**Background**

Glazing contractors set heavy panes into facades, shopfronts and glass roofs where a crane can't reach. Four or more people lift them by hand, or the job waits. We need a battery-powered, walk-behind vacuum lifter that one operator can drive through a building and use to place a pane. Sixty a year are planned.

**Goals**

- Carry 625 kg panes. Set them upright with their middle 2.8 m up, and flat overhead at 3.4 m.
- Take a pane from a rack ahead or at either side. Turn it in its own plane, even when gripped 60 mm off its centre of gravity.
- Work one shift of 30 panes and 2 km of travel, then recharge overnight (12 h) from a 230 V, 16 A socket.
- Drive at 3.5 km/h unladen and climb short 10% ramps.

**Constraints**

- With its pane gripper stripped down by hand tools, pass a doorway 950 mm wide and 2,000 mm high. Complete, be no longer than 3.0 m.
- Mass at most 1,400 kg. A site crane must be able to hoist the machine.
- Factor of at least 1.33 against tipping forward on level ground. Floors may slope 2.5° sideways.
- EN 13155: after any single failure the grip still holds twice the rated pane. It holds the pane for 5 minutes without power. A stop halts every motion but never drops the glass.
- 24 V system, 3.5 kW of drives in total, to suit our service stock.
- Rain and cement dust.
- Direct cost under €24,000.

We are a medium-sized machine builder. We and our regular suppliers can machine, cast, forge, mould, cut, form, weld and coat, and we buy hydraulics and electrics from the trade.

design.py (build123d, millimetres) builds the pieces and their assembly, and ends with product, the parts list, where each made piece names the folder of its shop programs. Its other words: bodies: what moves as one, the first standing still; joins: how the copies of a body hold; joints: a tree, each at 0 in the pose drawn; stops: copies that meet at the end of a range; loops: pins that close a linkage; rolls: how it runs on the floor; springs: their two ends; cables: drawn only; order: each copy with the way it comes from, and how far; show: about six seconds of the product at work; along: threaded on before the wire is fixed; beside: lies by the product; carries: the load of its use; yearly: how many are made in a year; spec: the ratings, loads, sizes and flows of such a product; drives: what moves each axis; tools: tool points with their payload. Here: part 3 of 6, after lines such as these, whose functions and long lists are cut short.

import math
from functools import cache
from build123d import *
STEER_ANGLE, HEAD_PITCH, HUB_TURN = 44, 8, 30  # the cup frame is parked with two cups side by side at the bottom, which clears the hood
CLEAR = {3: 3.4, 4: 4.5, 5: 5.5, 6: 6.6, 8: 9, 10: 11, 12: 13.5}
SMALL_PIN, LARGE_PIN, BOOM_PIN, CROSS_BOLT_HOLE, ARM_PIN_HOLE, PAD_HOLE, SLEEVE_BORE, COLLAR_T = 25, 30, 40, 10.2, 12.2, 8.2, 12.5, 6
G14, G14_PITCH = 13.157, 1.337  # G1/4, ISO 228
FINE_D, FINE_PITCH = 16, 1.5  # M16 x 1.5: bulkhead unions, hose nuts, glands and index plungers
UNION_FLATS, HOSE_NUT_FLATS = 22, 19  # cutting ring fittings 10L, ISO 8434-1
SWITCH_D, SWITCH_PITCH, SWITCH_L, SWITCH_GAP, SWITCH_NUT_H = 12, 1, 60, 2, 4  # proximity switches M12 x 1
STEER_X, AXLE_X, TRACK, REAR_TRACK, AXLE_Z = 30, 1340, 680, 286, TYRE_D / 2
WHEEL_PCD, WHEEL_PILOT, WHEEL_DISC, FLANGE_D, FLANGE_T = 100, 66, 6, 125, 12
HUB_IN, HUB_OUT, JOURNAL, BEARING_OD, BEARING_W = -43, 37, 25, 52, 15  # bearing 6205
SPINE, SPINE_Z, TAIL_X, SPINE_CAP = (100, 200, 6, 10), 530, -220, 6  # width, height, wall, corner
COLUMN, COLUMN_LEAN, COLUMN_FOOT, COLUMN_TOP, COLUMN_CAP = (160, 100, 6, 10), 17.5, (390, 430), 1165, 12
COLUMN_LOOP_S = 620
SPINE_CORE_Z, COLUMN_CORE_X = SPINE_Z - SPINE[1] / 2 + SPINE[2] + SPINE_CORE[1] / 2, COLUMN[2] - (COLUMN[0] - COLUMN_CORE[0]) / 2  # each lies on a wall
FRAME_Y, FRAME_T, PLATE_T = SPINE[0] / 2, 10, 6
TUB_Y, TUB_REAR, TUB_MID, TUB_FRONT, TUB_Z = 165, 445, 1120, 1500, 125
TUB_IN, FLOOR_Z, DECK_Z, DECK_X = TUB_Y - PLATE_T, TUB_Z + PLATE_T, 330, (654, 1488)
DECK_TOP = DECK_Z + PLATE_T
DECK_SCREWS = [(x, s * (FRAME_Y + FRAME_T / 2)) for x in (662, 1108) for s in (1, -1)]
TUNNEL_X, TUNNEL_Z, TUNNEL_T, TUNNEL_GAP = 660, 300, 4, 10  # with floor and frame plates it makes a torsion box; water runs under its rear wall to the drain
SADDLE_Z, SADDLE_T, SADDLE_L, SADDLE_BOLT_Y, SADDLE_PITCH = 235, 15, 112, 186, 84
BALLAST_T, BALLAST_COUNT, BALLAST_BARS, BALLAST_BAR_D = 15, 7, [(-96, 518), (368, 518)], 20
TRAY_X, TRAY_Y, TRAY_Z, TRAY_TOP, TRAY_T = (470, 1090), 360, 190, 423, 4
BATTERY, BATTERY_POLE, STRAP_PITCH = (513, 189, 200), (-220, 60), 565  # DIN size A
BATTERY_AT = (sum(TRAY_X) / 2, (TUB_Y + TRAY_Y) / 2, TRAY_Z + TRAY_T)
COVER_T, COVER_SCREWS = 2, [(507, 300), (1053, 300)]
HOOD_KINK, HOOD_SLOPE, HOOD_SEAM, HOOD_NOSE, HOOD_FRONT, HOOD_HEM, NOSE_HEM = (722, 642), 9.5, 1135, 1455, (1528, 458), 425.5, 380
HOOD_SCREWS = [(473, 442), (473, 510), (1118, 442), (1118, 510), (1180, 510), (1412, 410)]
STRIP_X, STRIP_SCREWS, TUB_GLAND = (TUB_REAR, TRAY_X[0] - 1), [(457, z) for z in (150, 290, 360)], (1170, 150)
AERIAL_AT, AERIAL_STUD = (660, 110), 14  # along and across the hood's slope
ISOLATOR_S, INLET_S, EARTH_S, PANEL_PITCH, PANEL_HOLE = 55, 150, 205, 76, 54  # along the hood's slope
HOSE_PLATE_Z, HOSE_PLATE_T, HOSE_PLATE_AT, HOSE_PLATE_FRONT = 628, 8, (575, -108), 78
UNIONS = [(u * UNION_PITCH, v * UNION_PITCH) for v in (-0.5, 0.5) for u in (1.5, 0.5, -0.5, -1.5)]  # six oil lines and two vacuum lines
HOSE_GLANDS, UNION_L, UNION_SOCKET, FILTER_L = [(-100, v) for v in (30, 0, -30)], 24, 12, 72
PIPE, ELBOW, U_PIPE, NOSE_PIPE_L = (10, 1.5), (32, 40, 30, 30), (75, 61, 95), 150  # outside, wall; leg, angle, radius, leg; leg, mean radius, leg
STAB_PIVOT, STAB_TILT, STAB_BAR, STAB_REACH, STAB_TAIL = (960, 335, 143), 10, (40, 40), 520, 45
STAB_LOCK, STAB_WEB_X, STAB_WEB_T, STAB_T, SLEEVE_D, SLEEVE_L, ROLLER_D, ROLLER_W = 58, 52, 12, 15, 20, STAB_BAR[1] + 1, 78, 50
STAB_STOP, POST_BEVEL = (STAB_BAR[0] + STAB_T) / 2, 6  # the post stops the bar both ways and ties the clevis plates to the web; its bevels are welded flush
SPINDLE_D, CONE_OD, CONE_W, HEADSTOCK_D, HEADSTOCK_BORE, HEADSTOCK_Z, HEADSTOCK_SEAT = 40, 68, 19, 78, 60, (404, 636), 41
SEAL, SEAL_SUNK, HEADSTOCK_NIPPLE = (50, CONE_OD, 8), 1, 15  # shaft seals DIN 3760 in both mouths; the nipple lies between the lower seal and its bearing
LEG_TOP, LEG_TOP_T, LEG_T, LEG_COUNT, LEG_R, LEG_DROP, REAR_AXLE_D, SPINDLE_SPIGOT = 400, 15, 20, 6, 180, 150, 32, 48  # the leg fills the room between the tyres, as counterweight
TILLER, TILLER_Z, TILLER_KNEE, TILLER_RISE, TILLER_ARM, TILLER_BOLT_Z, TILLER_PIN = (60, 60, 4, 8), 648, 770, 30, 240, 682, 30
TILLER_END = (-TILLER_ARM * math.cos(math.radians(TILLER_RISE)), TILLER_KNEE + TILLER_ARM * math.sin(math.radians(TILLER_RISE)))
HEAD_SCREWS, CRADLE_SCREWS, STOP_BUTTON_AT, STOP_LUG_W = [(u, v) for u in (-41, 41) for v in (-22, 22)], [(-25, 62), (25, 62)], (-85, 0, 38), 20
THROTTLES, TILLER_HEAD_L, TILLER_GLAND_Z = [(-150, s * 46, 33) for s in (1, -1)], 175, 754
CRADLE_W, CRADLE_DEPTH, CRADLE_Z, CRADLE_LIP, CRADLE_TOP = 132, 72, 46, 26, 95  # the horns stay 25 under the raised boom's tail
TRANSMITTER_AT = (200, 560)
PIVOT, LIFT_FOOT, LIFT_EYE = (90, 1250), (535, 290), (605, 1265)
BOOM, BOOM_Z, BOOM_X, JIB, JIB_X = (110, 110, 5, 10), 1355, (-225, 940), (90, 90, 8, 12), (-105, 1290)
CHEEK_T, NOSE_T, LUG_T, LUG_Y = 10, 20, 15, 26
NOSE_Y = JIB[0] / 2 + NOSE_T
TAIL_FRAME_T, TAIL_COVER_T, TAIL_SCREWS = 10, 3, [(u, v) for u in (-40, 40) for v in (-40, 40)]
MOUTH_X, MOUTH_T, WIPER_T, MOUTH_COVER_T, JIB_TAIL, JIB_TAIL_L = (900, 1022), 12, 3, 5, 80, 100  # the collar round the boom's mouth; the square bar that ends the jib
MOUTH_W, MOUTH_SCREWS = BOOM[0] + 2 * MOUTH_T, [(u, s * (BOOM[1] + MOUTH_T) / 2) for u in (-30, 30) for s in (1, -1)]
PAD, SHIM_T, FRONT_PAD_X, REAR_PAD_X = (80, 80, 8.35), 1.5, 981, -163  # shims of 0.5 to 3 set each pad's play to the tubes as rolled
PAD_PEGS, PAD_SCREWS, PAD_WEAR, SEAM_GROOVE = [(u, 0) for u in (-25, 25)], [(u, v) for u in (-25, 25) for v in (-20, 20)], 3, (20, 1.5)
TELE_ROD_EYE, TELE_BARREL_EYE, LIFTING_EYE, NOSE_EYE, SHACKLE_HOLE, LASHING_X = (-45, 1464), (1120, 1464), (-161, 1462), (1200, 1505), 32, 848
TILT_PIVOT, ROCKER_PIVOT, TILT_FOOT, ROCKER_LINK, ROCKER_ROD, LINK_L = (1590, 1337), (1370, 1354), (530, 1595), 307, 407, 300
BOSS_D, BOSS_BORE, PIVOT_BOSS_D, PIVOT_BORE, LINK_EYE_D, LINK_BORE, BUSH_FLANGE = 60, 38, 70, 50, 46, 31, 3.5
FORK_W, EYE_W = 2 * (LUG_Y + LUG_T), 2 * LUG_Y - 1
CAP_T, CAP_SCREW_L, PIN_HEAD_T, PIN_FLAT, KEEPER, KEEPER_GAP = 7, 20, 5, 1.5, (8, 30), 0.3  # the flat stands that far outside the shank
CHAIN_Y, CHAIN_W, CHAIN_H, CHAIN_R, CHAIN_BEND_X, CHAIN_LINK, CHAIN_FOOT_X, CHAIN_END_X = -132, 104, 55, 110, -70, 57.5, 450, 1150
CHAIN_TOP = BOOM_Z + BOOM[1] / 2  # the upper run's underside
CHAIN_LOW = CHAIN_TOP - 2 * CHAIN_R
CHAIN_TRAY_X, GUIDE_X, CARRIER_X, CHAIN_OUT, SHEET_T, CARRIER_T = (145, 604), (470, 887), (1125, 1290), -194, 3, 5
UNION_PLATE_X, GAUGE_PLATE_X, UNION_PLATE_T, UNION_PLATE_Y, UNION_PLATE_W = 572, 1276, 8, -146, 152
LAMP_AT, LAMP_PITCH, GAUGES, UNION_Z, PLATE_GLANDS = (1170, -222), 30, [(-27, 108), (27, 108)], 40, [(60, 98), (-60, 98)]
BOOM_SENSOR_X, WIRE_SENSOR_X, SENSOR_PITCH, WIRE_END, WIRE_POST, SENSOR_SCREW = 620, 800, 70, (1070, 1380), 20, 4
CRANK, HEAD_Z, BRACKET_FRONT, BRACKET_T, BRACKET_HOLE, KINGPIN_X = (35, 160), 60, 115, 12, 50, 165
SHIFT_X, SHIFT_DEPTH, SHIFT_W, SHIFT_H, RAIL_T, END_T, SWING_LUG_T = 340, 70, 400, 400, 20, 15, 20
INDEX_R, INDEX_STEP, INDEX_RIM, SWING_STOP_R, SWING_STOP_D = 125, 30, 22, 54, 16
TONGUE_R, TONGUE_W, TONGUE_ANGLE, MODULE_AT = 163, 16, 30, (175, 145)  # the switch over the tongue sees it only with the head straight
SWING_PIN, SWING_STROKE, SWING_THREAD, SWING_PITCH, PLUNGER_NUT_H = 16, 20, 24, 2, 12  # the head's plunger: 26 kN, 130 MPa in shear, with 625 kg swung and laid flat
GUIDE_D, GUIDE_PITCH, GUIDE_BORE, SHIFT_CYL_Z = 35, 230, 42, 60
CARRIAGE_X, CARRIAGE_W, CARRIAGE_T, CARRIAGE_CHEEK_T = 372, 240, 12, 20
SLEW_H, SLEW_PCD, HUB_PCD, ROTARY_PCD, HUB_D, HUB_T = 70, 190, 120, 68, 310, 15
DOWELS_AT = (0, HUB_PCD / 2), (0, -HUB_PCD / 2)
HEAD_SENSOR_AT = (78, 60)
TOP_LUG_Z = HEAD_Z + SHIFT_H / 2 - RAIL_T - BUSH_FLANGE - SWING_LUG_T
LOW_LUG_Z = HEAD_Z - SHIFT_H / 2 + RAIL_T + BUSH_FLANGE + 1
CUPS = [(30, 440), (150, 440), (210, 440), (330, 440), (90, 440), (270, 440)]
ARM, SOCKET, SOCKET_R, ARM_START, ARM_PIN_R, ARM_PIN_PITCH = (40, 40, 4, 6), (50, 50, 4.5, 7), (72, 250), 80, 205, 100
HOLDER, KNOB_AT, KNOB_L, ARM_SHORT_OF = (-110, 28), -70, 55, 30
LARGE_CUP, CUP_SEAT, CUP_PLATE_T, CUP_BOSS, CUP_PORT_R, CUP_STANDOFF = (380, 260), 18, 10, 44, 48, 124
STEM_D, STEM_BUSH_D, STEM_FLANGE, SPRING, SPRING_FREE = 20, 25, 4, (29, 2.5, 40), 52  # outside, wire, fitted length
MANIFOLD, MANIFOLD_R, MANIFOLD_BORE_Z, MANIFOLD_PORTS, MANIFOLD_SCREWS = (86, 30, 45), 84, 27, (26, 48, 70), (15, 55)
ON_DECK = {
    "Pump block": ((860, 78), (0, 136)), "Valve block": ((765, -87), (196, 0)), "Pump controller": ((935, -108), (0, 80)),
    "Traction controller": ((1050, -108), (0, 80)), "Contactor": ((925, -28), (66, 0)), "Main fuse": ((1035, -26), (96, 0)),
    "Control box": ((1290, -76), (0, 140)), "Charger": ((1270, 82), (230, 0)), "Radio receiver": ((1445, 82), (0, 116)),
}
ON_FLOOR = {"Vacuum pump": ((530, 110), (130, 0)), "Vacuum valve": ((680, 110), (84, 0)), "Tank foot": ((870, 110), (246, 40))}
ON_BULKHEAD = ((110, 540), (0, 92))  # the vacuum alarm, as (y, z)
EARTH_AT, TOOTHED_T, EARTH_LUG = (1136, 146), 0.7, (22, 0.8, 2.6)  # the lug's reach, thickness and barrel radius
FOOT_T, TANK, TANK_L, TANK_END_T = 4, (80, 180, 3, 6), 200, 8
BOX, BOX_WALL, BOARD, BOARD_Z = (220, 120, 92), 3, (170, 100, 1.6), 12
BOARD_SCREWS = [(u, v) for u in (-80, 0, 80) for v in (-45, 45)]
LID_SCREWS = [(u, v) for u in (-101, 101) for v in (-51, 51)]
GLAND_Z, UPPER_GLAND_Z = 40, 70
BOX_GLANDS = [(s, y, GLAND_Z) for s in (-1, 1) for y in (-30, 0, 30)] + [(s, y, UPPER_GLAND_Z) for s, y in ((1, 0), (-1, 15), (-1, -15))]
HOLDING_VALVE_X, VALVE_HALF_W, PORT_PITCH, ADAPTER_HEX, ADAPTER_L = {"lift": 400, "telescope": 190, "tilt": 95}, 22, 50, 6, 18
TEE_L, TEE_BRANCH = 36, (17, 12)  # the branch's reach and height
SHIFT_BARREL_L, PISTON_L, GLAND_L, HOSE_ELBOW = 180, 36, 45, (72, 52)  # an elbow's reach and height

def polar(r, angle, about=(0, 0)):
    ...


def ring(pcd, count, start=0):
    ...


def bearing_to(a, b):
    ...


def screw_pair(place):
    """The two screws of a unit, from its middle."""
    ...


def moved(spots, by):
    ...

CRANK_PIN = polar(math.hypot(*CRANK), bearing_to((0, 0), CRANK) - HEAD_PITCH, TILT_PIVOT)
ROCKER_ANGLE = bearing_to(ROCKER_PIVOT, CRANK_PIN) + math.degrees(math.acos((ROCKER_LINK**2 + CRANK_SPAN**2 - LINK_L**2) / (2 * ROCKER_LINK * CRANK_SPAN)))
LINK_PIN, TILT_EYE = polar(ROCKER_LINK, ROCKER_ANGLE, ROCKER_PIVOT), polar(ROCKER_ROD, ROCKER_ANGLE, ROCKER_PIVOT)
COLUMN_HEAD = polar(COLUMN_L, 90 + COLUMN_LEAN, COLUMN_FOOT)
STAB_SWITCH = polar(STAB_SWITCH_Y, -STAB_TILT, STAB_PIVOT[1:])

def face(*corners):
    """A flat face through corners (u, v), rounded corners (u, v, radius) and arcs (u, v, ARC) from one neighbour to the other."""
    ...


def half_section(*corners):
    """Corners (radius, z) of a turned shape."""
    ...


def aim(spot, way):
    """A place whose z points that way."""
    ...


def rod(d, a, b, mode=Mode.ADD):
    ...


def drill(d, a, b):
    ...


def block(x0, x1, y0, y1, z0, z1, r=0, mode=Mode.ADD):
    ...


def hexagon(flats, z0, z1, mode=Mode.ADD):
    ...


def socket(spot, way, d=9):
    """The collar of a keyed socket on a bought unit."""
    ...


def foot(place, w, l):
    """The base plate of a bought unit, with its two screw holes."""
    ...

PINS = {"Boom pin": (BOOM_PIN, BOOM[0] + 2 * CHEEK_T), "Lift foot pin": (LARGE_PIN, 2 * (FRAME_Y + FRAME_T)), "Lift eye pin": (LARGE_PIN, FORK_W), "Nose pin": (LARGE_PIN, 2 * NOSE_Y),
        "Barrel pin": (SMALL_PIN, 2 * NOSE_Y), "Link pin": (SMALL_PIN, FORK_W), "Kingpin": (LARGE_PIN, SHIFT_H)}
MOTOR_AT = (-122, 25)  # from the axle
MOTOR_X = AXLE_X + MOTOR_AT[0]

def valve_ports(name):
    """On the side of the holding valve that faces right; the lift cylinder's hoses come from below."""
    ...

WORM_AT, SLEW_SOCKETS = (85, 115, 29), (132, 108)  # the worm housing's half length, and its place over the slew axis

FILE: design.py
def make_hose_elbow():
    """Its nut swivels, so the elbow stays still while it is screwed onto the adapter."""
    (reach, height), nut = HOSE_ELBOW, ADAPTER_HEX + 3
    with BuildPart() as p:
        with BuildLine(Plane.XZ):
            FilletPolyline((0, ADAPTER_L), (0, height), (reach - 40, height), radius=18)
        with BuildSketch(Plane.XY.offset(ADAPTER_L)):
            Circle(5)
        sweep()
        hexagon(HOSE_NUT_FLATS, nut, nut + 16)
        drill(FINE_D, (0, 0, nut), (0, 0, ADAPTER_L))
        rod(15, (reach - 44, 0, height), (reach, 0, height))  # ferrule
    return p.part


def make_union():
    with BuildPart() as p:
        rod(FINE_D, (0, 0, -UNION_L), (0, 0, 0))
        hexagon(UNION_FLATS, 0, 7)
        rod(FINE_D, (0, 0, 7), (0, 0, 11))
        hexagon(HOSE_NUT_FLATS, 11, UNION_L)
        drill(7, (0, 0, -UNION_L), (0, 0, UNION_L))
        drill(PIPE[0], (0, 0, UNION_L - UNION_SOCKET), (0, 0, UNION_L))
    return p.part


def make_gauge_tee():
    reach, height = TEE_BRANCH
    with BuildPart() as p:
        rod(PIPE[0], (0, 0, -UNION_SOCKET), (0, 0, 0))
        rod(15, (0, 0, 0), (0, 0, TEE_L))
        rod(9, (0, 0, height), (-reach, 0, height))
        drill(7, (0, 0, -UNION_SOCKET), (0, 0, TEE_L))
        drill(PIPE[0], (0, 0, TEE_L - UNION_SOCKET), (0, 0, TEE_L))
        drill(4, (0, 0, height), (-reach, 0, height))
    return p.part


def make_vacuum_filter():
    with BuildPart() as p:
        r = PIPE[0] / 2
        revolve(half_section((3.5, -UNION_SOCKET), (r, -UNION_SOCKET), (r, 8), (13, 14), (13, FILTER_L - 16), (7, FILTER_L - 12), (7, FILTER_L), (3.5, FILTER_L)))
    return p.part


def make_gland():
    with BuildPart() as p:
        rod(FINE_D, (0, 0, -8), (0, 0, 0))
        hexagon(19, 0, 3.5)
        revolve(half_section((0, 3.5), (7.6, 3.5), (7.6, 5.5), (10.6, 5.5), (10.6, 20), (7.6, 25), (0, 25)))
        drill(9, (0, 0, -8), (0, 0, 25))
    return p.part


def make_gauge():
    with BuildPart() as p:
        revolve(half_section((0, -18), (G14 / 2, -18), (G14 / 2, 0), (9, 0), (9, 8), (25, 8, 3), (25, 34), (22, 34), (22, 31), (0, 31)))
    return p.part


def make_lamp_base():
    with BuildPart() as p:
        revolve(half_section((0, 0), (24, 0), (24, 45), (26, 50), (26, 72), (0, 72)))
        for z in LAMP_SOCKETS:
            socket((23, 0, z), (1, 0, 0))
        for s in (1, -1):
            drill(5, (s * LAMP_PITCH / 2, 0, 0), (s * LAMP_PITCH / 2, 0, 14))
    return p.part


def make_lamp_lens():
    with BuildPart() as p:
        revolve(half_section((0, 0), (26, 0), (26, 34, 2), (0, 34)))
    return p.part


INCLINOMETER, WIRE_SENSOR, SENSOR_SOCKET, LAMP_SOCKETS = (54, 44, 28), (56, 70, 62), (12, 17), (15, 33, 60)


def make_proximity_switch():
    """Its origin is the face that senses."""
    with BuildPart() as p:
        revolve(half_section((0, 0), (SWITCH_D / 2, 0), (SWITCH_D / 2, SWITCH_L - 8), (4, SWITCH_L - 8), (3, SWITCH_L), (0, SWITCH_L)))
    return p.part


def make_sensor(length, w, h, on_top=False):
    """An inclinometer, a draw-wire sensor or, with a third socket on top, the switch module."""
    with BuildPart() as p:
        block(-SENSOR_PITCH / 2 - 9, SENSOR_PITCH / 2 + 9, -w / 2, w / 2, 0, FOOT_T, 6)
        block(-length / 2, length / 2, -w / 2, w / 2, FOOT_T, h, 8)
        for s in (1, -1):
            socket((s * SENSOR_SOCKET[0], -w / 2, SENSOR_SOCKET[1]), (0, -1, 0))
            drill(CLEAR[SENSOR_SCREW], (s * SENSOR_PITCH / 2, 0, 0), (s * SENSOR_PITCH / 2, 0, FOOT_T))
        if on_top:
            socket((0, 0, h), (0, 0, 1))
    return p.part


# Bought: under the covers

def make_battery():
    length, w, h = BATTERY
    with BuildPart() as p:
        extrude(Plane.XZ * face((-length / 2, 0), (length / 2, 0), (length / 2, h, 4), (-length / 2, h, 4)), w / 2, both=True)
        for s in (1, -1):
            rod(18, (BATTERY_POLE[0], s * BATTERY_POLE[1], h), (BATTERY_POLE[0], s * BATTERY_POLE[1], h + 21))
            block(-170, 230, *sorted((s * 20.1, s * 82)), h, h + 12, 6)
    return p.part


def make_earth_lug():
    reach, t, r = EARTH_LUG
    with BuildPart() as p:
        rod(11, (0, 0, 0), (0, 0, t))
        block(0, reach - 6, -2, 2, 0, t)
        rod(2 * r, (reach - 10, 0, r + 0.2), (reach, 0, r + 0.2))
        drill(6.4, (0, 0, 0), (0, 0, t))
    return p.part


def make_pole_clamp():
    with BuildPart() as p:
        revolve(half_section((9, 0), (15, 0), (15, 24, 4), (0, 24), (0, 21.5), (9, 21.5)))
    return p.part


PUMP_AXIS = 85


def make_pump_block():
    with BuildPart() as p:
        foot(ON_DECK["Pump block"], 60, 152)
        block(-30, 30, -56, 56, FOOT_T, 145)
        rod(100, (-38, 0, PUMP_AXIS), (40, 0, PUMP_AXIS))  # spigots
        for y in (-30, 0):
            rod(18, (0, y, 145), (0, y, 160))
        rod(24, (0, 32, 145), (0, 32, 175))  # relief valve
    return p.part


def make_pump_motor():
    with BuildPart() as p:
        revolve(half_section((0, 8), (50, 8), (50, 0), (55, 0), (55, 12), (57, 12), (57, 140), (50, 160, 8), (0, 160)))
        for y in (-18, 18):
            rod(10, (45, y, 120), (72, y, 120))
    return p.part


def make_oil_tank():
    with BuildPart() as p:
        revolve(half_section((0, 10), (50, 10), (50, 0), (55, 0), (55, 12), (74, 20, 6), (74, 205, 15), (0, 205)))
        rod(36, (70, 0, 70), (96, 0, 70))  # filler and breather
    return p.part


VALVE_X, INLET_X, PORT_Z = (-66, -30, 6, 42), 73, 110


def make_valve_block():
    with BuildPart() as p:
        foot(ON_DECK["Valve block"], 212, 52)
        block(-86, 86, -26, 26, FOOT_T, 95)
        for x in VALVE_X:
            rod(34, (x, -70, 58), (x, 70, 58))
        for x in (*VALVE_X, INLET_X):
            for y in (-14, 14):
                rod(17, (x, y, 95), (x, y, PORT_Z))
        socket((86, -16, 26), (1, 0, 0))
        socket((-86, 14, 70), (-1, 0, 0), 5)
    return p.part


CONTROLLER_STUDS = (-33, -11, 11, 33)


def make_motor_controller():
    with BuildPart() as p:
        foot(ON_DECK["Pump controller"], 104, 94)
        block(-50, 50, -31, 31, FOOT_T, 48, 6)
        for x in CONTROLLER_STUDS:
            rod(12, (x, 14, 48), (x, 14, 60))
        block(-20, 20, -26, -12, 48, 58, 2)
    return p.part


def make_contactor():
    with BuildPart() as p:
        foot(ON_DECK["Contactor"], 82, 40)
        block(-24, 24, -20, 20, FOOT_T, 85, 4)
        for x in (-13, 13):
            rod(10, (x, 0, 85), (x, 0, 102))
    return p.part


# In and out of the board's fuse and the slew motor's, the charger's fuse, which lies on the main fuse's stud, and a minus post for the slew cable's second core
BLADE_Z, BLADE_TERMINALS = 52, [(-13, 9), (-13, -9), (0, 9), (0, -9), (13, -9), (13, 9)]


def make_main_fuse():
    with BuildPart() as p:
        foot(ON_DECK["Main fuse"], 112, 32)
        block(-40, 40, -15, 15, FOOT_T, 24, 3)
        block(-19, 19, -15, 15, 24, 44, 2)  # three blade fuses under a cap
        for x, y in BLADE_TERMINALS:
            rod(6, (x, y, 44), (x, y, BLADE_Z))
        for x in (-28, 28):
            rod(10, (x, 0, 24), (x, 0, 42))
    return p.part


def make_charger():
    with BuildPart() as p:
        foot(ON_DECK["Charger"], 246, 110)
        block(-105, 105, -55, 55, FOOT_T, 56, 5)
        for y in range(-45, 46, 15):
            block(-98, 98, y - 2, y + 2, 56, 72)
        socket((-105, 28, 29), (-1, 0, 0))
        socket((-105, -36, 40), (-1, 0, 0), 20)
    return p.part


def make_radio_receiver():
    with BuildPart() as p:
        foot(ON_DECK["Radio receiver"], 70, 132)
        block(-35, 35, -49, 49, FOOT_T, 48, 8)
        socket((-15, 30, 48), (0, 0, 1), 5)  # aerial
        socket((18, -49, GLAND_Z), (0, -1, 0), 7)
    return p.part


def make_aerial():
    with BuildPart() as p:
        revolve(half_section((0, -AERIAL_STUD), (FINE_D / 2, -AERIAL_STUD), (FINE_D / 2, 0), (23, 0), (22, 14, 8), (0, 16)))
    return p.part


ALARM_SOCKETS = [(s * 16, -22, 45) for s in (1, -1)]


def make_vacuum_alarm():
    with BuildPart() as p:
        foot(ON_BULKHEAD, 60, 108)
        block(-30, 30, -37, 37, FOOT_T, 45, 5)
        rod(36, (0, 14, 45), (0, 14, 54))  # sounder
        for spot in ALARM_SOCKETS:
            socket(spot, (0, 0, 1), 7)
    return p.part


def make_control_box():
    length, w, h = BOX
    with BuildPart() as p:
        foot(ON_DECK["Control box"], 60, 156)
        block(-length / 2, length / 2, -w / 2, w / 2, 0, h, 6)
        block(BOX_WALL + 2 - length / 2, length / 2 - BOX_WALL - 2, BOX_WALL - w / 2, w / 2 - BOX_WALL, BOX_WALL, h, 3, Mode.SUBTRACT)
        for u, v in LID_SCREWS:
            rod(14, (u, v, BOX_WALL), (u, v, h))
            drill(4, (u, v, h), (u, v, h - 12))
        for u, v in BOARD_SCREWS:
            rod(7, (u, v, BOX_WALL), (u, v, BOARD_Z))
            drill(3, (u, v, BOARD_Z), (u, v, BOARD_Z - 8))
        for s, y, z in BOX_GLANDS:
            drill(FINE_D, (s * length / 2, y, z), (s * (length / 2 - 6), y, z))
    return p.part


def make_control_lid():
    with BuildPart() as p:
        block(-BOX[0] / 2, BOX[0] / 2, -BOX[1] / 2, BOX[1] / 2, 0, FOOT_T, 6)
        for u, v in LID_SCREWS:
            drill(CLEAR[4], (u, v, 0), (u, v, FOOT_T))
    return p.part


def make_vacuum_pump():
    with BuildPart() as p:
        foot(ON_FLOOR["Vacuum pump"], 146, 64)
        rod(56, (-54, 0, 31), (10, 0, 31))
        block(5, 54, -30, 30, FOOT_T, 84, 6)
        rod(10, (40, 0, 84), (40, 0, 96))
        socket((54, 14, 20), (1, 0, 0), 7)
    return p.part


def make_vacuum_valve():
    with BuildPart() as p:
        foot(ON_FLOOR["Vacuum valve"], 100, 56)
        block(-33, 33, -26, 26, FOOT_T, 50, 3)
        block(-20, 12, 8, 25, 50, 88, 3)  # release coil
        for x in (-22, 0, 22):
            rod(11, (x, 0, 50), (x, 0, 62))
        socket((-33, 14, 20), (-1, 0, 0), 7)
        socket((-33, -14, 29), (-1, 0, 0))
        socket((-4, 16, 88), (0, 0, 1), 7)
    return p.part


def make_panel_unit(handle):
    """The isolator with its flat handle, or the mains inlet with its flap."""
    with BuildPart() as p:
        block(-36, 36, -47, 47, 0, FOOT_T, 8)
        rod(PANEL_HOLE - 2, (0, 0, 0), (0, 0, -42))
        rod(60, (0, 0, FOOT_T), (0, 0, 18))
        block(*((-38, 38, -7, 7, 18, 32, 5) if handle else (-34, 30, -22, 22, 18, 23, 5)))
        for s in (1, -1):
            drill(CLEAR[5], (0, s * PANEL_PITCH / 2, 0), (0, s * PANEL_PITCH / 2, FOOT_T))
    return p.part


# Where each piece stands

UP, DOWN, LEFT, RIGHT, AHEAD, BACK = (0, 0, 1), (0, 0, -1), (0, 1, 0), (0, -1, 0), (1, 0, 0), (-1, 0, 0)
SIDES = (1, -1)
OVER = Rot(180, 0, 0)


def at_side(spot, y=0):
    return spot[0], y, spot[1]


def side(y, datum=(0, 0), turn=0):
    """A plate in the side view, from y to the right."""
    return Pos(at_side(datum, y)) * Rot(90, 0, 0) * Rot(0, 0, turn)


def pair(inner, t, datum=(0, 0), turn=0):
    return [side(inner + t, datum, turn), side(-inner, datum, turn)]


def across(x, y=0, z=0):
    """A plate across the machine, from x forward."""
    return Plane(origin=(x, y, z), x_dir=LEFT, z_dir=AHEAD).location


def across_pair(x, t, y, z):
    return [across(x, y, z), Pos(x + t, -y, z) * Rot(0, 0, 180) * across(0)]


def outward(spot, y):
    """A place on the left or the right whose z points away from the middle."""
    s = math.copysign(1, y)
    return Plane(origin=at_side(spot, y), x_dir=(-s, 0, 0), z_dir=(0, s, 0)).location


def in_line(a, b, origin=None):
    """A cylinder whose x points from a to b."""
    return Pos(at_side(origin or a)) * Rot(0, -bearing_to(a, b), 0)


def within(frames, *places):
    return [f * p for f in (frames if isinstance(frames, list) else [frames]) for p in places]


def spots(points, z=0, turn=Rot()):
    return [Pos(u, v, z) * turn for u, v in points]


STEER = Pos(STEER_X, 0, 0) * Rot(0, 0, STEER_ANGLE)
TILLER_FACE = STEER * Pos(at_side(TILLER_END))
TILLER_HEAD = TILLER_FACE * Pos(-PLATE_T, 0, 0)
WHEELS = [outward((AXLE_X, AXLE_Z), s * TRACK / 2) for s in SIDES] + [STEER * outward((0, AXLE_Z), s * REAR_TRACK / 2) for s in SIDES]
CONES = [STEER * Pos(0, 0, HEADSTOCK_Z[0] + HEADSTOCK_SEAT - CONE_W), STEER * Pos(0, 0, HEADSTOCK_Z[1] - HEADSTOCK_SEAT + CONE_W) * OVER]
STABS = [Pos(STAB_PIVOT[0], s * STAB_PIVOT[1], STAB_PIVOT[2]) * Rot(-s * STAB_TILT, 0, 0) for s in SIDES]
ROLLERS = within(STABS, aim((-STAB_REACH, 0, 0), BACK))
STAB_SWITCHES = [across(STAB_PIVOT[0], s * STAB_SWITCH[0], STAB_SWITCH[1]) for s in SIDES]
COLUMN_BASE = Pos(at_side(COLUMN_FOOT)) * Rot(0, -COLUMN_LEAN, 0)
SEALS = [STEER * Pos(0, 0, HEADSTOCK_Z[0] + SEAL_SUNK), STEER * Pos(0, 0, HEADSTOCK_Z[1] - SEAL_SUNK) * OVER]
ALARM = across(TUB_REAR + PLATE_T, *ON_BULKHEAD[0])
BATTERIES = [Pos(BATTERY_AT[0], s * BATTERY_AT[1], BATTERY_AT[2]) for s in SIDES]

HOOD = Pos(at_side(HOOD_KINK))
PANELS = [HOOD * Rot(0, HOOD_SLOPE, 0) * Pos(s, 0, 0) for s in (ISOLATOR_S, INLET_S)]
AERIAL = HOOD * Rot(0, HOOD_SLOPE, 0) * Pos(*AERIAL_AT, 0)
DECK = {name: Pos(*place[0], DECK_TOP) for name, place in ON_DECK.items()}
FLOOR = {name: [Pos(place[0][0], s * place[0][1], FLOOR_Z) for s in SIDES] for name, place in ON_FLOOR.items()}
TANKS = within(FLOOR["Tank foot"], Pos(0, 0, FOOT_T + TANK[1] / 2))
BOOM_SIDES = [Pos(0, 0, BOOM_Z) * Rot(90 * k, 0, 0) for k in range(4)]
COLLAR = within(BOOM_SIDES, Pos(FRONT_PAD_X, 0, BOOM[0] / 2))
REAR_PADS = within(BOOM_SIDES, Pos(REAR_PAD_X, 0, JIB_TAIL / 2 + SHIM_T))
MOUTH = across(MOUTH_X[1], 0, BOOM_Z)
HOSE_PLATE = Pos(*HOSE_PLATE_AT, HOSE_PLATE_Z)
UNION_PLATE, GAUGE_PLATE = across(UNION_PLATE_X, UNION_PLATE_Y, CHAIN_LOW), across(GAUGE_PLATE_X, UNION_PLATE_Y, CHAIN_TOP)
WRIST = Pos(at_side(TILT_PIVOT)) * Rot(0, HEAD_PITCH, 0)
KING = WRIST * Pos(KINGPIN_X, 0, 0)
RAIL_Z = (HEAD_Z - SHIFT_H / 2, HEAD_Z + SHIFT_H / 2)
SHIFT_FRAME = WRIST * Pos(SHIFT_X, 0, HEAD_Z)
CHEEK_Y = CARRIAGE_W / 2 - 5 - CARRIAGE_CHEEK_T
SHIFT_CYLINDER = SHIFT_FRAME * side(SHIFT_W / 2 - END_T, (0, SHIFT_CYL_Z))
CARRIAGE = WRIST * across(CARRIAGE_X, 0, HEAD_Z)
SLEW = CARRIAGE * Pos(0, 0, CARRIAGE_T)
HUB = SLEW * Pos(0, 0, SLEW_H) * Rot(0, 0, HUB_TURN)
ARMS = [HUB * Rot(0, 0, angle) * Pos(0, 0, HUB_T + SOCKET[1] / 2) for angle, _ in CUPS]
ARM_PLAY = (SOCKET[0] - ARM[0]) / 2 - SOCKET[2]
HOLDERS = [arm * Pos(radius, ARM_PLAY, 0) for arm, (_, radius) in zip(ARMS, CUPS)]
STEMS = within(HOLDERS, Pos(0, 0, SOCKET[1] / 2))
CUP_FACES = within(STEMS, Pos(0, 0, CUP_STANDOFF) * Rot(0, 180, 0))
CUP_PLATES = within(CUP_FACES, Pos(0, 0, CUP_SEAT))
MANIFOLDS = [HUB * Rot(0, 0, angle) * Pos(MANIFOLD_R, 0, HUB_T) for angle in (0, 180)]
SENSORS = [outward((BOOM_SENSOR_X, BOOM_Z), BOOM[0] / 2), WRIST * outward(HEAD_SENSOR_AT, FORK_W / 2) * Rot(0, 0, 90), outward((WIRE_SENSOR_X, BOOM_Z), BOOM[0] / 2)]
LAMP = Pos(*LAMP_AT, CHAIN_TOP)
UNION_SETS = [within(HOSE_PLATE, *spots(UNIONS, HOSE_PLATE_T))] + [within(plate, *spots(moved(UNIONS, (0, UNION_Z)), UNION_PLATE_T)) for plate in (UNION_PLATE, GAUGE_PLATE)]
STRAP_FEET = within(BATTERIES, *spots([(s * STRAP_PITCH / 2, 0) for s in SIDES]))
CHAIN_FEET = [[Pos(x + 18, CHAIN_Y + s * 30, z) for s in SIDES] for x, z in ((CHAIN_FOOT_X, CHAIN_LOW), (CHAIN_END_X, CHAIN_TOP))]
PLUNGERS = within(STABS, Pos(-STAB_LOCK, 0, -STAB_BAR[1] / 2) * OVER)
SWING_PLUNGER = KING * Pos(INDEX_R, 0, RAIL_Z[1] + PLUNGER_NUT_H + 1)  # its nose stands 0.5 over the lug
SWING_SWITCH, MODULE = KING * Pos(*polar(TONGUE_R, TONGUE_ANGLE), 0), KING * Pos(*MODULE_AT, RAIL_Z[1]) * Rot(0, 0, -90)
GUIDE_ENDS = [SHIFT_FRAME * outward((0, v * GUIDE_PITCH / 2), s * SHIFT_W / 2) for v in SIDES for s in SIDES]
HOOD_EARTH = HOOD * Rot(0, HOOD_SLOPE, 0) * Pos(EARTH_S, 0, 0)
EARTH_POINTS = [HOOD_EARTH * Pos(0, 0, -COVER_T) * OVER, Pos(*EARTH_AT, DECK_TOP) * Rot(0, 0, 180)]
EARTH_TOPS = within(EARTH_POINTS, Pos(0, 0, TOOTHED_T + EARTH_LUG[1]))
SOCKET_FLOOR = Pos(0, 0, UNION_L - UNION_SOCKET)
TELESCOPE_BARREL, TILT_BARREL = Pos(at_side(TELE_BARREL_EYE)) * Rot(0, 0, 180), in_line(TILT_FOOT, TILT_EYE)
VACUUM_LINES, WRIST_LINES = (0, 4), (0, 1, 4, 5)  # over the wrist go vacuum and side shift; the other lines serve telescope and tilt
OIL_LINES = [k for k in range(len(UNIONS)) if k not in VACUUM_LINES]
VALVE_PORTS = [Pos((barrel * Pos(port)).position) * side(0, turn=turn) for barrel, name, turn in ((TELESCOPE_BARREL, "telescope", 25), (TILT_BARREL, "tilt", -38)) for port in valve_ports(name)]

# Each pin, with the body that it is fast in, the plate that its head bears on, and the bearing of its keeper
PIVOTS = [("Boom pin", PIVOT, "boom", "Boom cheek-1", 90), ("Lift foot pin", LIFT_FOOT, "chassis", "Frame plate-1", 180), ("Lift eye pin", LIFT_EYE, "boom", "Lift lug-1", 180),
          ("Nose pin", ROCKER_PIVOT, "jib", "Nose plate-1", 180), ("Boom pin", TILT_PIVOT, "jib", "Nose plate-1", 180), ("Barrel pin", TELE_BARREL_EYE, "jib", "Nose plate-1", 0),
          ("Barrel pin", TILT_FOOT, "jib", "Nose plate-1", 0), ("Link pin", TELE_ROD_EYE, "boom", "Telescope lug-1", 270), ("Link pin", LINK_PIN, "rocker", "Rocker plate-1", ROCKER_ANGLE + 180),
          ("Link pin", TILT_EYE, "rocker", "Rocker plate-1", ROCKER_ANGLE + 180), ("Link pin", CRANK_PIN, "wrist", "Bracket plate-1", 315)]
PIN_HEADS = [outward(spot, PINS[name][1] / 2) * Rot(0, 0, -bearing) for name, spot, _, _, bearing in PIVOTS] + [KING * Pos(0, 0, RAIL_Z[1]) * Rot(0, 0, 180)]
PIN_NAMES, PIN_PLATES = [one[0] for one in PIVOTS] + ["Kingpin"], [one[3] for one in PIVOTS] + ["Top rail-1"]
KEEPERS = [head * Pos(-PINS[name][0] / 2 - PIN_FLAT - KEEPER_GAP, 0, 0) for head, name in zip(PIN_HEADS, PIN_NAMES)]
CAPS = [head * Pos(0, 0, -PINS[name][1]) * OVER for head, name in zip(PIN_HEADS, PIN_NAMES)] + within(STEMS, Pos(0, 0, -SOCKET[1]) * OVER)
CAP_NAMES = ["Boom pin cap" if name == "Boom pin" else "Pin cap" for name in PIN_NAMES] + ["Pin cap"] * len(STEMS)

AT = {
    # frame
    "Floor": [Pos(TUB_REAR, 0, TUB_Z)],
    "Frame plate": pair(FRAME_Y, FRAME_T, LIFT_FOOT),
    "Column": [COLUMN_BASE],
    "Column core": [COLUMN_BASE * Pos(COLUMN_CORE_X, 0, 0)],
    "Column cap": [Pos(at_side(COLUMN_HEAD))],
    "Column lug": pair(COLUMN[1] / 2 - LUG_T, LUG_T, PIVOT),
    "Pivot boss": [side(COLUMN[1] / 2, PIVOT)],
    "Spine": [Pos(0, 0, SPINE_Z)],
    "Tail core": [Pos(0, 0, SPINE_CORE_Z)],
    "Front core": [Pos(0, 0, SPINE_CORE_Z)],
    "Spine cap": [across(TAIL_X, 0, SPINE_Z)],
    "Headstock": [Pos(STEER_X, 0, HEADSTOCK_Z[0])],
    "Stop lug": [side(STOP_LUG_W / 2, (STEER_X - 48, SPINE_Z + SPINE[1] / 2))],
    "Ballast spacer": pair(FRAME_Y, FRAME_T, BALLAST_BARS[0]),
    "Throat plate": [across(TUB_REAR, 0, FLOOR_Z)],
    "Rear bulkhead": across_pair(TUB_REAR, PLATE_T, 0, FLOOR_Z),
    "Mid bulkhead": [across(TUB_MID, 0, FLOOR_Z)],
    "Tunnel plate": [Pos(TUNNEL_X, 0, TUNNEL_Z)],
    "Stabiliser rib": across_pair(STAB_PIVOT[0] + STAB_WEB_X, STAB_WEB_T, 0, FLOOR_Z),
    "Tub side": pair(TUB_IN, PLATE_T, (TUB_REAR, TUB_Z)),
    "Front plate": [across(TUB_FRONT - PLATE_T, 0, TUB_Z)],
    "Axle saddle": [Pos(AXLE_X, s * SADDLE_BOLT_Y, SADDLE_Z) * Rot(0, 0, 90 - 90 * s) for s in SIDES],
    "Hose plate": [HOSE_PLATE],
    "Battery tray": within(BATTERIES, Pos(0, 0, -TRAY_T)),
    "Cover tab": [at for spot, turn in zip(COVER_SCREWS, (0, 180)) for at in pair(TRAY_Y - PLATE_T, PLATE_T, spot, turn)],
    "Stabiliser web": across_pair(STAB_PIVOT[0] + STAB_WEB_X, STAB_WEB_T, *STAB_PIVOT[1:]),
    "Clevis top": [STABS[0] * Pos(0, 0, SLEEVE_L / 2 + STAB_T) * OVER, STABS[1] * Pos(0, 0, SLEEVE_L / 2)],
    "Clevis bottom": [STABS[0] * Pos(0, 0, -SLEEVE_L / 2) * OVER, STABS[1] * Pos(0, 0, -SLEEVE_L / 2 - STAB_T)],
    "Clevis post": [at * side(s * STAB_STOP + STAB_T / 2) for at, s in zip(STABS, SIDES)],
    "Pivot bush": [outward(PIVOT, s * COLUMN[1] / 2) for s in SIDES],
    "Ballast bar": [side(0, spot) for spot in BALLAST_BARS],
    "Ballast plate": [at for k in range(BALLAST_COUNT) for at in pair(FRAME_Y + FRAME_T + k * BALLAST_T, BALLAST_T, BALLAST_BARS[0])],
    "Ballast washer": [outward(spot, s * TUB_Y) for spot in BALLAST_BARS for s in SIDES],
    "Ballast bolt": [outward(spot, s * (TUB_Y + COLLAR_T)) for spot in BALLAST_BARS for s in SIDES],
    # stabilisers
    "Stabiliser bar": STABS,
    "Sleeve": within(STABS, Pos(0, 0, -SLEEVE_L / 2)) + ROLLERS,
    "Stabiliser bolt": within(STABS, Pos(0, 0, -SLEEVE_L / 2 - STAB_T) * OVER),
    "Roller bolt": within(ROLLERS, Pos(0, 0, SLEEVE_L + 2.5)),
    "Roller": within(ROLLERS, Pos(0, 0, 0.5)),
    "Roller washer": within(ROLLERS, Pos(0, 0, SLEEVE_L)),
    "Index plunger": PLUNGERS,
    "Index pin": PLUNGERS,
    "Proximity switch": within(STAB_SWITCHES, Pos(0, 0, STAB_BAR[0] / 2 + SWITCH_GAP)) + [SWING_SWITCH * Pos(0, 0, TOP_LUG_Z + SWING_LUG_T + SWITCH_GAP)],
    "Switch nut": within(STAB_SWITCHES, Pos(0, 0, STAB_WEB_X + STAB_WEB_T)) + [SWING_SWITCH * Pos(0, 0, RAIL_Z[1])],
    # axle, wheels and steering
    "Transaxle": [Pos(AXLE_X, 0, AXLE_Z)],
    "Traction motor": [Plane(origin=(MOTOR_X, -50, AXLE_Z + MOTOR_AT[1]), x_dir=BACK, z_dir=LEFT).location],
    "Half shaft": WHEELS[:2],
    "Axle bolt": [Pos(AXLE_X + u * SADDLE_PITCH / 2, s * SADDLE_BOLT_Y, SADDLE_Z - 20) * OVER for u in SIDES for s in SIDES],
    "Tyre": WHEELS,
    "Rim": WHEELS,
    "Wheel bolt": within(WHEELS, *spots(ring(WHEEL_PCD, 4, 45), WHEEL_DISC)),
    "Leg top": [STEER * Pos(0, 0, LEG_TOP - LEG_TOP_T)],
    "Leg plate": [STEER * side((LEG_COUNT / 2 - k) * LEG_T, (0, AXLE_Z)) for k in range(LEG_COUNT)],
    "Rear axle": [STEER * side(0, (0, AXLE_Z))],
    "Spindle": [STEER * Pos(0, 0, LEG_TOP)],
    "Steering cone": CONES,
    "Steering cup": CONES,
    "Steering seal": SEALS,
    "Seal ring": [CONES[1] * OVER],
    "Locknut": [STEER * Pos(0, 0, HEADSTOCK_Z[1])],
    "Rear hub": WHEELS[2:],
    "Hub bearing inner": within(WHEELS[2:], Pos(0, 0, HUB_IN), Pos(0, 0, HUB_OUT - BEARING_W)),
    "Hub bearing outer": within(WHEELS[2:], Pos(0, 0, HUB_IN), Pos(0, 0, HUB_OUT - BEARING_W)),
    "Hub spacer": within(WHEELS[2:], Pos(0, 0, HUB_IN + BEARING_W)),
    "Hub washer": within(WHEELS[2:], Pos(0, 0, HUB_OUT)),
    "Hub nut": within(WHEELS[2:], Pos(0, 0, HUB_OUT + COLLAR_T)),
    "Stop plate": [STEER * Pos(0, 0, TILLER_Z)],
    "Tiller boss": [STEER * Pos(0, 0, TILLER_Z)],
    "Tiller stem": [STEER * Pos(0, 0, TILLER_Z + PLATE_T)],
    "Tiller arm": [STEER * Pos(0, 0, TILLER_KNEE) * Rot(0, TILLER_RISE - 90, 0)],
    "Tiller plate": [TILLER_FACE * across(-PLATE_T)],
    "Tiller bolt": [STEER * outward((0, TILLER_BOLT_Z), -TILLER[1] / 2)],
    "Tiller nut": [STEER * outward((0, TILLER_BOLT_Z), TILLER[1] / 2)],
    "Tiller head": [TILLER_HEAD],
    "Belly switch": [TILLER_HEAD * Pos(-TILLER_HEAD_L, 0, 0)],
    "Throttle": [TILLER_HEAD * Pos(spot) for spot in THROTTLES],
    "Stop button": [TILLER_HEAD * Pos(STOP_BUTTON_AT)],
    "Tiller head screw": within(TILLER_FACE * across(0), *spots(HEAD_SCREWS)),
    "Remote cradle": [TILLER_FACE],
    "Cradle floor": [TILLER_FACE * Pos(0, 0, CRADLE_Z)],
    "Transmitter": [Pos(*TRANSMITTER_AT, 0)],
    "Cradle screw": within(TILLER_FACE * across(COVER_T), *spots(CRADLE_SCREWS)),
    # under the covers
    "Vacuum pump": FLOOR["Vacuum pump"],
    "Vacuum valve": FLOOR["Vacuum valve"],
    "Tank foot": FLOOR["Tank foot"],
    "Tank tube": TANKS,
    "Tank end": within(TANKS, across(TANK_L / 2)),
    "Tank port end": within(TANKS, across(-TANK_L / 2 - TANK_END_T)),
    "Tank fitting": within(TANKS, aim((-TANK_L / 2 - TANK_END_T, 0, 30), BACK)),
    "Floor screw": [at for name, place in ON_FLOOR.items() for at in within(FLOOR[name], *spots(screw_pair(place), FOOT_T))],
    "Vacuum alarm": [ALARM],
    "Alarm screw": within(ALARM, *spots(screw_pair(ON_BULKHEAD), FOOT_T)),
    "Deck": [Pos(DECK_X[0], 0, DECK_Z)],
    "Deck screw": spots(DECK_SCREWS, DECK_TOP),
    **{name: [at] for name, at in DECK.items()},
    "Pump motor": [DECK["Pump block"] * Plane(origin=(-30, 0, PUMP_AXIS), x_dir=UP, z_dir=BACK).location],
    "Oil tank": [DECK["Pump block"] * Plane(origin=(30, 0, PUMP_AXIS), x_dir=UP, z_dir=AHEAD).location],
    "Unit screw": [at for name, place in ON_DECK.items() for at in within(DECK[name], *spots(screw_pair(place), FOOT_T))],
    "Control board": [DECK["Control box"] * Pos(0, 0, BOARD_Z)],
    "Board screw": within(DECK["Control box"], *spots(BOARD_SCREWS, BOARD_Z + BOARD[2])),
    "Gland": [DECK["Control box"] * aim((s * BOX[0] / 2, y, z), (s, 0, 0)) for s, y, z in BOX_GLANDS] + within(HOSE_PLATE, *spots(HOSE_GLANDS, HOSE_PLATE_T))
             + within([UNION_PLATE, GAUGE_PLATE], *spots(PLATE_GLANDS, UNION_PLATE_T)) + [STEER * aim((TILLER[0] / 2, 0, TILLER_GLAND_Z), AHEAD)] + [outward(TUB_GLAND, s * TUB_Y) for s in SIDES],
    "Control lid": [DECK["Control box"] * Pos(0, 0, BOX[2])],
    "Lid screw": within(DECK["Control box"], *spots(LID_SCREWS, BOX[2] + FOOT_T)),
    "Battery": BATTERIES,
    "Battery strap": BATTERIES,
    "Strap screw": within(STRAP_FEET, Pos(0, 0, COVER_T)),
    "Strap nut": within(STRAP_FEET, Pos(0, 0, -TRAY_T) * OVER),
    "Pole clamp": within(BATTERIES, *spots([(BATTERY_POLE[0], s * BATTERY_POLE[1]) for s in SIDES], BATTERY[2])),
    "Earth stud": [HOOD_EARTH],
    "Earth lock washer": EARTH_POINTS,
    "Earth lug": within(EARTH_POINTS, Pos(0, 0, TOOTHED_T)),
    "Earth nut": EARTH_TOPS[:1],
    "Earth screw": EARTH_TOPS[1:],
    "Union": [at for some in UNION_SETS for at in some],
    "Elbow pipe": [UNION_SETS[0][k] * SOCKET_FLOOR * Rot(0, 0, 180) for k in OIL_LINES],
    "Vacuum filter": [UNION_SETS[0][k] * Pos(0, 0, UNION_L) for k in VACUUM_LINES],
    "Inner return pipe": within(UNION_SETS[1][:4], SOCKET_FLOOR * Rot(0, 0, -90)),
    "Outer return pipe": within(UNION_SETS[1][4:], SOCKET_FLOOR * Rot(0, 0, -90)),
    "Gauge tee": [UNION_SETS[2][k] * Pos(0, 0, UNION_L) * Rot(0, 0, -45) for k in VACUUM_LINES],
    "Nose pipe": [UNION_SETS[2][k] * SOCKET_FLOOR * Pos(0, 0, TEE_L * (k in VACUUM_LINES)) for k in WRIST_LINES],
    # covers
    "Battery cover": [Pos(BATTERY_AT[0], s * TUB_Y, TRAY_Z) * Rot(0, 0, 90 - 90 * s) for s in SIDES],
    "Cover screw": [outward(spot, s * (TRAY_Y + COVER_T)) for spot in COVER_SCREWS for s in SIDES],
    "Rear hood": [HOOD],
    "Middle hood": [HOOD],
    "Front hood": [HOOD],
    "Hood nose": [Pos(at_side(HOOD_FRONT))],
    "Hood screw": [outward(spot, s * (TUB_Y + COVER_T)) for spot in HOOD_SCREWS for s in SIDES],
    "Tub strip": pair(TUB_Y, COVER_T, STRIP_SCREWS[0]),
    "Strip screw": [outward(spot, s * (TUB_Y + COVER_T)) for spot in STRIP_SCREWS for s in SIDES],
    "Aerial": [AERIAL],
    "Aerial nut": [AERIAL * Pos(0, 0, -COVER_T) * OVER],
    "Isolator": PANELS[:1],
    "Mains inlet": PANELS[1:],
    "Panel screw": within(PANELS, *spots([(0, s * PANEL_PITCH / 2) for s in SIDES], FOOT_T)),
    "Panel nut": within(PANELS, *spots([(0, s * PANEL_PITCH / 2) for s in SIDES], -COVER_T, OVER)),
    # outer boom
    "Boom tube": BOOM_SIDES[:1],
    "Collar plate": COLLAR[::2],
    "Collar side": COLLAR[1::2],
    "Wiper": [MOUTH],
    "Mouth cover": [MOUTH * Pos(0, 0, WIPER_T)],
    "Mouth screw": within(MOUTH, *spots(MOUTH_SCREWS, WIPER_T + MOUTH_COVER_T)),
    "Tail frame": [across(BOOM_X[0] - TAIL_FRAME_T, 0, BOOM_Z)],
    "Tail cover": [across(BOOM_X[0] - TAIL_FRAME_T - TAIL_COVER_T, 0, BOOM_Z)],
    "Tail screw": within(across(BOOM_X[0] - TAIL_FRAME_T - TAIL_COVER_T, 0, BOOM_Z), *spots(TAIL_SCREWS, 0, OVER)),
    "Boom cheek": pair(BOOM[0] / 2, CHEEK_T, PIVOT),
    "Lift lug": pair(LUG_Y, LUG_T, LIFT_EYE),
    "Telescope lug": pair(LUG_Y, LUG_T, TELE_ROD_EYE),
    "Lifting eye": pair(FORK_W / 2 - CHEEK_T, CHEEK_T, LIFTING_EYE),
    "Lashing loop": [Pos(LASHING_X, 0, BOOM_Z - BOOM[1] / 2), COLUMN_BASE * Plane(origin=(0, COLUMN[1] / 2, COLUMN_LOOP_S), x_dir=UP, z_dir=RIGHT).location],
    "Chain tray": [Pos(CHAIN_TRAY_X[0], 0, CHAIN_LOW)],
    "Union plate": [UNION_PLATE],
    "Guide floor": [Pos(GUIDE_X[0] + 50, 0, CHAIN_TOP)],
    "Guide cover": [Pos(GUIDE_X[0], CHAIN_Y, CHAIN_TOP)],
    "Front shim": within(COLLAR, Pos(0, 0, -SHIM_T)),
    "Front pad": within(COLLAR, Pos(0, 0, -SHIM_T - PAD[2])),
    "Front pad screw": within(COLLAR, *spots(PAD_PEGS, MOUTH_T)),
    "Fixed chain": [Pos(CHAIN_BEND_X, CHAIN_Y, CHAIN_TOP + CHAIN_H / 2 - CHAIN_R)],
    "Moving chain": [Pos(CHAIN_END_X, CHAIN_Y, CHAIN_TOP + CHAIN_H / 2)],
    "Chain foot screw": within(CHAIN_FEET[0], Pos(0, 0, FOOT_T)),
    "Chain end screw": within(CHAIN_FEET[1], Pos(0, 0, FOOT_T + 2)),
    "Chain nut": [at for feet, t in zip(CHAIN_FEET, (SHEET_T, CARRIER_T)) for at in within(feet, Pos(0, 0, -t) * OVER)],
    "Inclinometer": SENSORS[:2],
    "Wire sensor": SENSORS[2:],
    "Wire post": [outward(WIRE_END, NOSE_Y)],
    "Switch module": [MODULE],
    "Sensor screw": within([*SENSORS, MODULE], *spots([(s * SENSOR_PITCH / 2, 0) for s in SIDES], FOOT_T)) + [outward(WIRE_END, NOSE_Y + WIRE_POST + 2)],
    # inner boom, cylinders and linkage
    "Jib tube": BOOM_SIDES[:1],
    "Nose plate": pair(JIB[0] / 2, NOSE_T, TILT_PIVOT),
    "Chain carrier": [Pos(CARRIER_X[0], 0, CHAIN_TOP)],
    "Gauge plate": [GAUGE_PLATE],
    "Jib tail": [Pos(REAR_PAD_X, 0, BOOM_Z)],
    "Rear shim": within(REAR_PADS, Pos(0, 0, -SHIM_T)),
    "Rear pad": REAR_PADS,
    "Rear pad screw": within(REAR_PADS, *spots(PAD_SCREWS, PAD[2] - PAD_WEAR)),
    "Gauge": within(GAUGE_PLATE, *spots(GAUGES, 0, OVER)),
    "Lamp base": [LAMP],
    "Green lamp": [LAMP * Pos(0, 0, 72)],
    "Red lamp": [LAMP * Pos(0, 0, 72 + 34)],
    "Lamp screw": within(LAMP, *spots([(s * LAMP_PITCH / 2, 0) for s in SIDES], -CARRIER_T, OVER)),
    "Lift barrel": [in_line(LIFT_FOOT, LIFT_EYE)],
    "Lift rod": [in_line(LIFT_FOOT, LIFT_EYE, LIFT_EYE)],
    "Telescope barrel": [TELESCOPE_BARREL],
    "Telescope rod": [Pos(at_side(TELE_ROD_EYE)) * Rot(0, 0, 180)],
    "Tilt barrel": [TILT_BARREL],
    "Tilt rod": [in_line(TILT_FOOT, TILT_EYE, TILT_EYE)],
    "Port adapter": VALVE_PORTS,
    "Hose elbow": VALVE_PORTS,
    "Rocker plate": pair(LUG_Y, LUG_T, ROCKER_PIVOT, ROCKER_ANGLE),
    "Rocker boss": [side(FORK_W / 2, ROCKER_PIVOT, 90)],
    "Bracket boss": [side(FORK_W / 2, TILT_PIVOT, 90)],
    "Grease nipple": [aim(at_side(spot), out) * Pos(0, 0, d / 2) for spot, out, d in ((PIVOT, BACK, PIVOT_BOSS_D), (ROCKER_PIVOT, DOWN, BOSS_D), (TILT_PIVOT, DOWN, PIVOT_BOSS_D),
                                                                                                  ((STEER_X, HEADSTOCK_Z[0] + HEADSTOCK_NIPPLE), BACK, HEADSTOCK_D))],
    "Tilt bush": [outward(TILT_PIVOT, s * FORK_W / 2) for s in SIDES],
    "Fork bush": [outward(ROCKER_PIVOT, s * FORK_W / 2) for s in SIDES] + within(KING, Pos(0, 0, TOP_LUG_Z + SWING_LUG_T), Pos(0, 0, LOW_LUG_Z) * OVER),
    "Link bar": [side(SWING_LUG_T / 2, LINK_PIN, bearing_to(LINK_PIN, CRANK_PIN))],
    "Link eye": [side(EYE_W / 2, spot) for spot in (LINK_PIN, CRANK_PIN)],
    "Link bush": [side(EYE_W / 2, spot) for spot in (LINK_PIN, CRANK_PIN)],
    **{name: [head for head, its in zip(PIN_HEADS, PIN_NAMES) if its == name] for name in PINS},
    "Pin keeper": KEEPERS[:-2],
    "Head keeper": KEEPERS[-2:],
    **{name: [cap for cap, its in zip(CAPS, CAP_NAMES) if its == name] for name in ("Boom pin cap", "Pin cap")},
    "Cap screw": within(CAPS, Pos(0, 0, CAP_T)),
    # head
    "Bracket plate": within(WRIST, *pair(LUG_Y, LUG_T)),
    "Bracket front": [WRIST * across(BRACKET_FRONT)],
    "Index lug": [KING * Pos(0, 0, TOP_LUG_Z)],
    "Slotted lug": [KING * Pos(0, 0, LOW_LUG_Z)],
    "Top rail": [KING * Pos(0, 0, RAIL_Z[1] - RAIL_T)],
    "Bottom rail": [KING * Pos(0, 0, RAIL_Z[0])],
    "Frame end": [SHIFT_FRAME * outward((0, 0), s * (SHIFT_W / 2 - END_T)) for s in SIDES],
    "Swing stop screw": [KING * Pos(SWING_STOP_R, 0, RAIL_Z[0]) * OVER],
    "Plunger nut": [KING * Pos(INDEX_R, 0, RAIL_Z[1])],
    "Swing plunger": [SWING_PLUNGER],
    "Swing pin": [SWING_PLUNGER],
    "Guide bar": [SHIFT_FRAME * side(0, (0, s * GUIDE_PITCH / 2)) for s in SIDES],
    "Guide cap": GUIDE_ENDS,
    "Guide screw": within(GUIDE_ENDS, Pos(0, 0, CAP_T)),
    "Shift barrel screw": [SHIFT_FRAME * outward((0, SHIFT_CYL_Z), SHIFT_W / 2)],
    "Shift barrel": [SHIFT_CYLINDER],
    "Shift rod": [SHIFT_CYLINDER],
    "Shift rod screw": [SHIFT_FRAME * outward((0, SHIFT_CYL_Z), -CHEEK_Y - CARRIAGE_CHEEK_T)],
    "Carriage plate": [CARRIAGE],
    "Open cheek": [SHIFT_FRAME * side(CHEEK_Y + CARRIAGE_CHEEK_T)],
    "Rod cheek": [SHIFT_FRAME * side(-CHEEK_Y)],
    "Guide bush": [SHIFT_FRAME * outward((0, v * GUIDE_PITCH / 2), s * (CHEEK_Y + CARRIAGE_CHEEK_T)) for v in SIDES for s in SIDES],
    "Slew housing": [SLEW],
    "Slew motor": [SLEW * Plane(origin=(-WORM_AT[0], *WORM_AT[1:]), x_dir=UP, z_dir=BACK).location],
    "Slew ring": [SLEW * Rot(0, 0, HUB_TURN)],
    "Slew screw": within(CARRIAGE, *spots(ring(SLEW_PCD, 6, 30), 0, OVER)),
    "Rotary stator": [CARRIAGE],
    "Rotary rotor": [CARRIAGE * Rot(0, 0, HUB_TURN)],
    "Rotary screw": within(CARRIAGE, *spots(ring(ROTARY_PCD, 2), -FOOT_T, OVER)),
    # cup frame
    "Hub plate": [HUB],
    "Hub dowel": within(HUB, *spots(DOWELS_AT[:1], 0, OVER)),
    "Diamond pin": within(HUB, *spots(DOWELS_AT[1:], 0, OVER)),
    "Hub screw": within(HUB, *spots(ring(HUB_PCD, 8, 22.5), HUB_T)),
    "Arm socket": ARMS,
    "Long arm": ARMS,
    "Arm bolt": within(ARMS, Pos(ARM_PIN_R, 0, -SOCKET[1] / 2) * OVER),
    "Arm nut": within(ARMS, Pos(ARM_PIN_R, 0, SOCKET[1] / 2)),
    "Manifold": MANIFOLDS,
    "Manifold screw": within(MANIFOLDS, *spots([(u, 0) for u in MANIFOLD_SCREWS], -HUB_T, OVER)),
    "Manifold fitting": within(MANIFOLDS, aim((0, 0, MANIFOLD_BORE_Z), BACK), *spots([(u, 0) for u in MANIFOLD_PORTS], MANIFOLD[2])),
    "Cup holder": HOLDERS,
    "Weld nut": within(HOLDERS, aim((KNOB_AT, SOCKET[0] / 2, 0), LEFT)),
    "Star knob": within(HOLDERS, aim((KNOB_AT, ARM[2] - ARM[0] / 2 - ARM_PLAY + KNOB_L, 0), LEFT)),
    "Stem bush": STEMS,
    "Cup stem": STEMS,
    "Cup spring": within(STEMS, Pos(0, 0, STEM_FLANGE)),
    "Large cup plate": CUP_PLATES,
    "Large cup seal": CUP_FACES,

    "Cup fitting": within(CUP_PLATES, Pos(CUP_PORT_R, 0, CUP_PLATE_T + 4)),
}


def copies(name, piece):
    return [place * piece for place in AT[name]]
